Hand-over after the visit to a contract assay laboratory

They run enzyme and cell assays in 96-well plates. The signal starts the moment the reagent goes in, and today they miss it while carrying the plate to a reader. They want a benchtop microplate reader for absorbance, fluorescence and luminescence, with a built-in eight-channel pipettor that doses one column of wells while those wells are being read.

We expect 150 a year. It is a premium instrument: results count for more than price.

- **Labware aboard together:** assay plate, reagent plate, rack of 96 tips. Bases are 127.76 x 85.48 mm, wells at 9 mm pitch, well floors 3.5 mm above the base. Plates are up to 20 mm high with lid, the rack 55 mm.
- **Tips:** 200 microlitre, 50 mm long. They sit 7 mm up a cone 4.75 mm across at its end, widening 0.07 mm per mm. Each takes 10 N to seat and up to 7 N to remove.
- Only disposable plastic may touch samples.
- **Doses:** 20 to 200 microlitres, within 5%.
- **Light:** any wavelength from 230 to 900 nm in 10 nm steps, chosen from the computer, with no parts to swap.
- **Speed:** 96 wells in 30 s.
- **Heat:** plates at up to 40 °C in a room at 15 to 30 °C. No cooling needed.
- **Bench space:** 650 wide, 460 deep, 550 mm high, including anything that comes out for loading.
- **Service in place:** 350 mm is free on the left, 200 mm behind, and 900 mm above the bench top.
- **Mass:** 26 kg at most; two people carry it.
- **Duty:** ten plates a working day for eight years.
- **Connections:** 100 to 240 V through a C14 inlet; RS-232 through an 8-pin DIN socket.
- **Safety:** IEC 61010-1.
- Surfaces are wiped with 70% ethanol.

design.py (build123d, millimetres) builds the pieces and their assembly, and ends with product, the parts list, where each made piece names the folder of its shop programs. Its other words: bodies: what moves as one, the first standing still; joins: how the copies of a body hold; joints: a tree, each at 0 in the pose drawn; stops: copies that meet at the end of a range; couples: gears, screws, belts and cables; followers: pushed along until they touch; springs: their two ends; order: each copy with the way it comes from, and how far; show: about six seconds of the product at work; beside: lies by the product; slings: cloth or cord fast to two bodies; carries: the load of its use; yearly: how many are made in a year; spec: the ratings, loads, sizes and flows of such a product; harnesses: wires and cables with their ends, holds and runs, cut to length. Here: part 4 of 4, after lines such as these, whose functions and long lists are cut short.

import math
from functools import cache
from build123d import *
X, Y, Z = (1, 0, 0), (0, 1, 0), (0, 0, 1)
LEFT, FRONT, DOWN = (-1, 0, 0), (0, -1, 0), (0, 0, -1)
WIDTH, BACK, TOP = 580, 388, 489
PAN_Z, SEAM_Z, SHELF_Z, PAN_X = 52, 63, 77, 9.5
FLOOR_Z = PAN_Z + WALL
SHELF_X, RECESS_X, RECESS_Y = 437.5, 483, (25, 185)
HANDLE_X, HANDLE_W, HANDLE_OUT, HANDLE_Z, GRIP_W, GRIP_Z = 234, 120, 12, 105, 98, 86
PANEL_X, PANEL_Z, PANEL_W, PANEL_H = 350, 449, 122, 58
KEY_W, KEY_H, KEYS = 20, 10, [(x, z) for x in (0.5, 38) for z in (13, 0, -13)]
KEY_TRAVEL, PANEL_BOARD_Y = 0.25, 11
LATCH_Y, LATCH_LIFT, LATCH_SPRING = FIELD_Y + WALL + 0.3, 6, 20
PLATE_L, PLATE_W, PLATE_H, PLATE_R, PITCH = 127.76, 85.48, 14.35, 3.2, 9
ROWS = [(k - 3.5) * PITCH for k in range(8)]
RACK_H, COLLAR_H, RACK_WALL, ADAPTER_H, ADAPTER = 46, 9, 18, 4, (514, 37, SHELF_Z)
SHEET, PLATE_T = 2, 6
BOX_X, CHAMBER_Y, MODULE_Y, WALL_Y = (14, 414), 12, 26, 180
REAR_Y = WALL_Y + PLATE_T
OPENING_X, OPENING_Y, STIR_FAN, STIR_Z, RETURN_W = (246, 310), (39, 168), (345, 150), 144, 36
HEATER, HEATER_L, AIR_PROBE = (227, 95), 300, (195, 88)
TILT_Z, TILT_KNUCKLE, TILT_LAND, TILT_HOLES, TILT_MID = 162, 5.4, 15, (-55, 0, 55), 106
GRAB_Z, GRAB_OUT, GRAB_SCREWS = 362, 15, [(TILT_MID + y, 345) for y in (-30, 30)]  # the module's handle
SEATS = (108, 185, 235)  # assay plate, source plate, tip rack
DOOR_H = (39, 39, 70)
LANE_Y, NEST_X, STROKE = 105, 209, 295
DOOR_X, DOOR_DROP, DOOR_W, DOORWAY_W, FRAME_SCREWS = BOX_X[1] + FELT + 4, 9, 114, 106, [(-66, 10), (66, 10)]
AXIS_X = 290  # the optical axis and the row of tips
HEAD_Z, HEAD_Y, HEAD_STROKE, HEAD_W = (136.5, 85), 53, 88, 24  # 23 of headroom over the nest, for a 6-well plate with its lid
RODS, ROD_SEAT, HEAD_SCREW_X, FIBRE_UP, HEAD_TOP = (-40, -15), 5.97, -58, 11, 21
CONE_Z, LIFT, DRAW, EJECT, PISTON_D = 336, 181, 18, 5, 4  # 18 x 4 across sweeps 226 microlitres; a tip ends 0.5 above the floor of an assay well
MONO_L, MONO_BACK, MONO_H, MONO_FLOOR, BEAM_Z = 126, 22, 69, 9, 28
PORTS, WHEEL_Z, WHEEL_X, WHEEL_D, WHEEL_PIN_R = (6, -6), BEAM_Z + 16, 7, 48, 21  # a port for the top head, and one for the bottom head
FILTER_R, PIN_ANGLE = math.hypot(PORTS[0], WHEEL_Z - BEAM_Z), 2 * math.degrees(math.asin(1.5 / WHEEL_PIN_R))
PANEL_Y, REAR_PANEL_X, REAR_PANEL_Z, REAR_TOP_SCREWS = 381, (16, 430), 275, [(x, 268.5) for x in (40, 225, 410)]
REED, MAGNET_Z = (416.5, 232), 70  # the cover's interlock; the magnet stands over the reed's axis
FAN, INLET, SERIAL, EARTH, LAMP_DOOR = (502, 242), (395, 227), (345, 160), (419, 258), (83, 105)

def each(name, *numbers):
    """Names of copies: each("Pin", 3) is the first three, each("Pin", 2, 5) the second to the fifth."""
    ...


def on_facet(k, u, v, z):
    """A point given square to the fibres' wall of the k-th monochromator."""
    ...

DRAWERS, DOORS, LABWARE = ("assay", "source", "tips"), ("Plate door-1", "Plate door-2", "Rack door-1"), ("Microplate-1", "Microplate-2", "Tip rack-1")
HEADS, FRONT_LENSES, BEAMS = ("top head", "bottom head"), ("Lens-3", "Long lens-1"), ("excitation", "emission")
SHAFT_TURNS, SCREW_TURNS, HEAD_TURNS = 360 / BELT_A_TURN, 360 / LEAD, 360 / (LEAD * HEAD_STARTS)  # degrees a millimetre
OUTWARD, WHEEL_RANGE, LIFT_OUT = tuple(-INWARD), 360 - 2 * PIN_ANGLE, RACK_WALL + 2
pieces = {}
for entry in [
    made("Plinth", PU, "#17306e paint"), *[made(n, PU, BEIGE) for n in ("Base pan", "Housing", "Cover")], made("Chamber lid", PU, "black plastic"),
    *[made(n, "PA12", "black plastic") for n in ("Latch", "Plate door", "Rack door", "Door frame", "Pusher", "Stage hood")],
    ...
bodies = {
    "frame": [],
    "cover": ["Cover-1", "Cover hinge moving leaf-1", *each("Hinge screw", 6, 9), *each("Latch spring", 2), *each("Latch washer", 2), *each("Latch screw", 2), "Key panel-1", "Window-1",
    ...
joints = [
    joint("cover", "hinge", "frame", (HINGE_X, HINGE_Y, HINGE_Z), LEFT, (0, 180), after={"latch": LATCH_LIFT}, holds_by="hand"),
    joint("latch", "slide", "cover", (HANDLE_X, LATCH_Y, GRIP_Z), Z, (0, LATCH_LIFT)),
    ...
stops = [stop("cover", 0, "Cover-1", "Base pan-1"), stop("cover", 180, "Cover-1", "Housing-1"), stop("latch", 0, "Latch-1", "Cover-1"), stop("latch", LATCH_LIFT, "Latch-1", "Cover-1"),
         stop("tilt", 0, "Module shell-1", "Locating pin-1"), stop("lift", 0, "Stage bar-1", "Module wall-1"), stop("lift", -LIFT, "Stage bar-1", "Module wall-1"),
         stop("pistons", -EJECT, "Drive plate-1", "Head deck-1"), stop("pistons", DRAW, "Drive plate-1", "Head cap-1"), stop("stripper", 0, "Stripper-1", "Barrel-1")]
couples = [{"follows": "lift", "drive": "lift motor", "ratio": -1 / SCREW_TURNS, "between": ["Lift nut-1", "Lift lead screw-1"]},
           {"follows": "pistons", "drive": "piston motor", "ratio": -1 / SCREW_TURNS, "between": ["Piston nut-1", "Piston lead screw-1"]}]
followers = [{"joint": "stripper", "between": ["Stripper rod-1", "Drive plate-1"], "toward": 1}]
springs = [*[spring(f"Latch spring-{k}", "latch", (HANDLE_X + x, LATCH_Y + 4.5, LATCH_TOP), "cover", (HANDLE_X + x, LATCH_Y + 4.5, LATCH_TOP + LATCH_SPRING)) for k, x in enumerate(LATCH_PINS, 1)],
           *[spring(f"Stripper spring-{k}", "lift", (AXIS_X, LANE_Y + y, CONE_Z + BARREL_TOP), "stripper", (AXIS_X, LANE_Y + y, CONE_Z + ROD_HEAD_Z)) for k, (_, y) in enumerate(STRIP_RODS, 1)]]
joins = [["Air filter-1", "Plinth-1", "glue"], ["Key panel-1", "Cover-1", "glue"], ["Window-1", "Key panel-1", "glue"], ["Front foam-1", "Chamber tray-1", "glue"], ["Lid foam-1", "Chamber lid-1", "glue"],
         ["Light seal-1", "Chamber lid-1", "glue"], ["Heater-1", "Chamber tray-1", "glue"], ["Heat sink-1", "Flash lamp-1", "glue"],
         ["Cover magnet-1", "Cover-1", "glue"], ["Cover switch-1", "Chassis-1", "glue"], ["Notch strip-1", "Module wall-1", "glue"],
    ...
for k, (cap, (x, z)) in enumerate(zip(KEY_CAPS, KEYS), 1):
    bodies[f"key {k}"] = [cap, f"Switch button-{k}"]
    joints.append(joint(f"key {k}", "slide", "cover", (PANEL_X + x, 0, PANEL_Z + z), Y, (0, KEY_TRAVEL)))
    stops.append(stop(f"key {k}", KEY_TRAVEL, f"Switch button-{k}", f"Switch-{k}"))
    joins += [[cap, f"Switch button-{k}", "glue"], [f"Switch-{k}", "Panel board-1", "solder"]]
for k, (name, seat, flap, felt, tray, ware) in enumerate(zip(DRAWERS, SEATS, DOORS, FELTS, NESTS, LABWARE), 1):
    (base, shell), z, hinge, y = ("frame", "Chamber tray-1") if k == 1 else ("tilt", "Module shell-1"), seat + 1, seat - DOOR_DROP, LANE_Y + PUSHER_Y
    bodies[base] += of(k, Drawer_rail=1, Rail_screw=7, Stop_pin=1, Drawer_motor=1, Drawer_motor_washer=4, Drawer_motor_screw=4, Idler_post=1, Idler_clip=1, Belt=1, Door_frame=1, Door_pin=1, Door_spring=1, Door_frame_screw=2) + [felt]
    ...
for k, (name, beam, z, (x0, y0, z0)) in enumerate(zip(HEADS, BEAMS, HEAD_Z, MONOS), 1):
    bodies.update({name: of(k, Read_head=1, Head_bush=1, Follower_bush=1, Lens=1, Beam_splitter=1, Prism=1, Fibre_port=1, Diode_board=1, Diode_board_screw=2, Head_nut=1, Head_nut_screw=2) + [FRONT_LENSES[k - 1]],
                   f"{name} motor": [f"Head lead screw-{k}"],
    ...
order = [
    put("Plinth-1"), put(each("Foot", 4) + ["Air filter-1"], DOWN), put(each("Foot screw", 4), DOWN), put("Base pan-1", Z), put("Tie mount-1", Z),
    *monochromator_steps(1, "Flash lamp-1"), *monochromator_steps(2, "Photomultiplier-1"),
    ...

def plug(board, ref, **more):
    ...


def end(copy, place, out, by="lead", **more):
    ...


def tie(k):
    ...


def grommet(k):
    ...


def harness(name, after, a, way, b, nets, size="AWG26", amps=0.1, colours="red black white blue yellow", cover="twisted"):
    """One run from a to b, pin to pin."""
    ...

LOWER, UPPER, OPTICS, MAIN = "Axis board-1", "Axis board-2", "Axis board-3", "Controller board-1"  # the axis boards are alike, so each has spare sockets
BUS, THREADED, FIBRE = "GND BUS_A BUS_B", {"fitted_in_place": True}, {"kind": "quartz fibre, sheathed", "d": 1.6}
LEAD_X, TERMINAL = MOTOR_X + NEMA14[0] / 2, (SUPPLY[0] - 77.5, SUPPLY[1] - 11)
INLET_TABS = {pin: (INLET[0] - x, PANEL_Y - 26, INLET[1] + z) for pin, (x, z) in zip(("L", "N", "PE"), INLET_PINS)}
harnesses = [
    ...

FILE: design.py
    harness("Interlock", "Supply screw-1", end("Cover switch-1", (REED[0] - 11.5, REED[1], FLOOR_Z + SHEET + 3), LEFT), [34, tie(14), 225, (345, 250, 90), (326, 280, 160), (314, 335, 188)], plug(MAIN, "J8"), "COIL GND"),
    harness("Serial", "Supply screw-1", end("Serial socket-1", (SERIAL[0], PANEL_Y - 12, SERIAL[1]), FRONT, "solder", pitch=3), [100, (338, 346, 175), (312, 342, 202)], plug(MAIN, "J6"), "TX RX GND"),
    harness("24 V", "Supply screw-1", end("Power supply-1", (*TERMINAL, 187), LEFT, "ferrule", row=Z, pitch=9.5), [160, (342, 302, 190), (302, 325, 232)], plug(MAIN, "J1"), "+24V GND", "AWG18", 5),
    harness("Optics bus", "Supply screw-1", plug(MAIN, "J4"), [125, (165, 338, 256)], plug(OPTICS, "J1"), "FEED3>+24V " + BUS, "AWG22", 1.5),
    harness("Chamber bus", "Base screw-1", plug(MAIN, "J2"), [185, (270, 310, 170), (310, 250, 146)], plug(LOWER, "J1"), "FEED1>+24V " + BUS, "AWG22", 2.5),
    harness("Module bus", "Tilt hinge screw-1", plug(MAIN, "J3"), [270, (228, 305, 215), (205, 266, 105), tie(10), 170, (88, 245, 70), (68, 200, 105), tie(3), 140, (100, 200, 165), (100, 200, 182), tie(4), 225, (85, 196, 262), (98, 210, 335), (140, 222, 356)],
            plug(UPPER, "J1"), "FEED2>+24V " + BUS, "AWG22", 1.5, cover="braid"),
    harness("Panel", "Tilt hinge screw-1", plug(MAIN, "J5"), [145, (272, 320, 255), (295, 270, 268), tie(13), 165, (392, 258, 260), (416, 240, 272), tie(6), 120, (412, 222, 352), (420, 232, 378), tie(7), 150, tie(8), 105, (422, 14, 388), (398, 12, 396)],
            plug("Panel board-1", "J1"), "+5V " + BUS, "AWG26 flex", 0.15, cover="grey sleeve"),
    harness("Heater", "Edge screw-7", end("Heater-1", (HEATER[0] + HEATER_L / 2 - 5, 150, 61.5), X), [50, (390, 158, 68), grommet(6), 115, (394, 210, 95), (385, 222, 135)], plug(LOWER, "J6", **THREADED), "+24V LOAD SENSE GND", "AWG24", 1.7),
    harness("Chamber fan", "@lid", end("Chamber fan-1", (STIR_FAN[0] + 9, STIR_FAN[1] + 9, STIR_Z), DOWN), [72, (362, 159, 131), (388, 160, 137), grommet(5), 90, (388, 214, 150), (365, 222, 152)],
            plug(LOWER, "J7", **THREADED), "+24V FAN", "AWG24", cover="sleeve"),
    harness("Air probe", "Board screw-4", end("Air probe-1", (AIR_PROBE[0], REAR_Y + 5, AIR_PROBE[1]), Y), [125, (205, 222, 96), (250, 230, 98)], plug(LOWER, "J11"), "AIR GND"),
    harness("Top detector", "Board screw-4", plug("Diode board-1", "J1"), [180, (212, 68, 151), (184, 112, 146), grommet(3), 140, (198, 214, 153), (258, 228, 154)], plug(LOWER, "J9", **THREADED),
            "+5V GND SIGNAL>SIGNAL2 REF>REF2 CLEAR", "AWG28 flex", cover="braid"),
    harness("Bottom detector", "Board screw-4", plug("Diode board-2", "J1"), [190, (205, 62, 66), (178, 110, 67), grommet(4), 195, (182, 215, 95), (230, 226, 112), (290, 226, 128)], plug(LOWER, "J8", **THREADED),
            "+5V GND SIGNAL>SIGNAL1 REF>REF1 CLEAR", "AWG28 flex", cover="braid"),
    # Each head's ferrule holds an excitation and an emission fibre. Each fibre has a port of its own, so the wheels choose the head, and the other stays dark
    {"name": "Fibre bundle", "after": "Board screw-4",
     "ends": {**{name: end(f"Fibre port-{k}", (AXIS_X - 19, HEAD_Y, z), LEFT, "SMA") for k, name, z in ((1, "top", HEAD_Z[0] + FIBRE_UP), (2, "bottom", HEAD_Z[1] - FIBRE_UP))},
              **{f"{head} {beam}": end(f"Fibre port-{2 * k + n}", on_facet(k, -7, v, BEAM_Z), OUTWARD, "SMA", after="Base screw-1")
                 for k, beam in enumerate(BEAMS, 1) for n, head, v in zip((1, 2), ("top", "bottom"), PORTS)}},
     "holds": {"g1": grommet(1), "g2": grommet(2), "crossing": {"at": (186, 239, 63.5), "along": X}, **{name: {**tie(k), "after": "Base screw-1"} for name, k in (("tie", 11), ("lid", 15))}},
     "runs": [["top", 255, (160, 62, 146), (105, 115, 146), "g1", 160, (110, 220, 131), (140, 238, 84), "crossing", 12, "tie"],
              ["bottom", 255, (160, 62, 74), (105, 115, 74), "g2", 124, (120, 226, 70), "crossing"],
              ["tie", 190, (238, 246, 84), (238, 278, 122), (205, 294, 135), "lid"],
              ["lid", 280, (120, 282, 142), (70, 262, 152), (38, 262, 120), (72, 278, 88), "top excitation"], ["lid", 270, (122, 280, 140), (78, 254, 150), (46, 252, 118), (78, 268, 88), "bottom excitation"],
              ["tie", 125, (245, 262, 75), "top emission"], ["tie", 125, (250, 256, 73), "bottom emission"]],
     "cables": [{**FIBRE, "from": head, "to": f"{head} {beam}"} for head in ("top", "bottom") for beam in BEAMS]},
    {"name": "Mains", "after": "Supply screw-1",
     "ends": {"inlet": end("Mains inlet-1", (INLET[0], PANEL_Y - 26, INLET[1] - 14), FRONT, "spade 4.8", pins=INLET_TABS),
              "supply": end("Power supply-1", (*TERMINAL, 230), LEFT, "ferrule", row=DOWN, pitch=9.5), "stud": end("Earth stud-1", (EARTH[0], PANEL_Y, EARTH[1]), LEFT, "ring M4", row=FRONT)},
     "holds": {"y": {"at": (378, 322, 220), "along": (-0.6, -0.7, 0.3)}},
     "runs": [{"via": via, "cover": "sleeve"} for via in (["inlet", 30, "y", 60, (368, 302, 229), "supply"], ["y", 105, (368, 335, 244), (380, 368, 257), "stud"])],  # a second insulation beside the 24 V wires
     "wires": [["L", "inlet.L", "supply.1", "AWG18 brown", 1.8], ["N", "inlet.N", "supply.2", "AWG18 blue", 1.8],
               ["PE", "inlet.PE", "stud.1", "AWG18 green-yellow"], ["PE", "stud.1", "supply.3", "AWG18 green-yellow"]]},
]


def act(name, move, grip, place, by, *curve):
    return {"act": name, "joint": move, "from": curve[0][0], "to": curve[-1][0], "grip": grip, "at": place, "hold": "Plinth-1", "by": by, "curve": curve, "source": "worked"}


def wheels(port):
    """Turns a filter of each wheel in front of this port."""
    return {f"{beam} wheel": 135 - PIN_ANGLE + math.degrees(math.asin(port / FILTER_R)) for beam in BEAMS}


LAST_ROW = (LANE_Y + ROWS[-1] - HEAD_Y) * HEAD_TURNS
LEDGE = (HANDLE_X, LATCH_Y - 8, GRIP_Z - LATCH_LIFT - 4)  # the fingers lift latch and cover from below
product = {
    "name": "Multi-mode microplate reader with pipettor", "yearly": 150,
    "pieces": pieces, "bodies": bodies, "joins": joins, "joints": joints, "stops": stops, "couples": couples, "followers": followers, "springs": springs, "order": order,
    "slings": [["Stay-1", "frame", "tilt"]], "harnesses": harnesses,
    "beside": ["Mains cord-1", "Data cable-1"],
    "carries": [{"on": ["Nest-1"], "newtons": 3}, {"on": ["Rack nest-1"], "newtons": 80}],  # a full plate; eight tips pressed on
    "show": [
        {"light": True, "seconds": 0.2}, {"move": {f"{name} motor": STROKE * SHAFT_TURNS for name in DRAWERS}, "seconds": 1.2},
        {"move": {"assay motor": (AXIS_X - NEST_X - PITCH / 2) * SHAFT_TURNS, "source motor": 0, "tips motor": 0, "piston motor": -DRAW * SCREW_TURNS}, "seconds": 1.1},
        {"move": {"lift motor": LIFT * SCREW_TURNS, **{f"{beam} grating": angle for beam, angle in zip(BEAMS, (17.5, 19))}, **wheels(PORTS[1])}, "seconds": 0.5},  # 485 and 525 nm
        {"move": {"piston motor": 0, "bottom head motor": LAST_ROW}, "seconds": 0.5}, {"move": {"lift motor": 0, "bottom head motor": 0}, "seconds": 0.4},
        {"move": {"top head motor": LAST_ROW, **wheels(PORTS[0])}, "seconds": 0.3}, {"move": {"latch": LATCH_LIFT}, "seconds": 0.2}, {"move": {"cover": 180}, "seconds": 1.2}, {"move": {"tilt": 90}, "seconds": 0.9}],
    "spec": {
        "size": [WIDTH, 400, TOP], "grams": 23000, "volts": 230, "watts": 150, "hot": {"Heater-1": 60},
        "mates": [["Nest-1", "SBS nest"], ["Plate adapter-1", "SBS plate"], ["Microplate-1", "wells 96"], ["Barrel-1", "tip cone 200"], ["Barrel block-1", "pitch 9"]],
        "wetted": ["Microplate-1", "Tip rack-1"], "meets": ["water", "ethanol"], "range_c": [15, 45],
        "work": [*[{"drive": f"{name} motor", "by": "motor", "out": name, "travel": STROKE, "newtons": 6, "rated": 180} for name in DRAWERS],
                 {"drive": "lift motor", "by": "motor", "out": "lift", "travel": LIFT, "newtons": 80, "rated": 260},
                 {"drive": "piston motor", "by": "motor", "out": "pistons", "travel": DRAW + EJECT, "newtons": 57, "rated": 180},
                 *[{"drive": f"{name} motor", "by": "motor", "out": name, "travel": HEAD_STROKE, "newtons": 3, "rated": 60} for name in HEADS]],
        "acts": [
            act("key press", "key 6", "Drawer key-3", (PANEL_X + KEYS[5][0], -1.2, PANEL_Z + KEYS[5][1]), ["the switch's dome"], (0, 0.5), (0.15, 2.5), (0.22, 1.4), (KEY_TRAVEL, 3)),
            act("plate in nest", "assay load", "Microplate-1", (NEST_X, LANE_Y - 40.75, SEATS[0] + 9), [["Microplate-1", "Nest-1"]], (LIFT_OUT, -0.5), (0, -0.5)),
            act("plate in nest", "tips load", "Tip rack-1", (NEST_X, LANE_Y - 40.75, SEATS[2] + 30), [["Tip rack-1", "Rack nest-1"]], (LIFT_OUT, -0.9), (0, -0.9)),
            act("lift", "adapter", "Plate adapter-1", (RECESS_X - 15, ADAPTER[1] + PLATE_W / 2 - 3, SHELF_Z + ADAPTER_H), [], (0, 0.25), (30, 0.25)),
            act("pry a drawer's flap open", "assay door", "Plate door-1", (DOOR_X + 1, LANE_Y, SEATS[0] - DOOR_DROP + DOOR_H[0] - 1.5), ["Door spring-1"], (0, 0.2), (90, 0.42)),
            act("lid latch", "latch", "Latch-1", LEDGE, each("Latch spring", 2), (0, 9.5), (LATCH_LIFT, 20)),
            act("swing the cover open", "cover", "Latch-1", LEDGE, [], (0, 10), (45, 12), (90, 6), (120, 0), (180, -10)),
            act("tilt the fluidics module", "tilt", "Module handle-1", (BOX_X[1] + GRAB_OUT - 4, TILT_MID, GRAB_Z - SHEET), [], (0, 32), (53, 0), (90, -25))]},
}
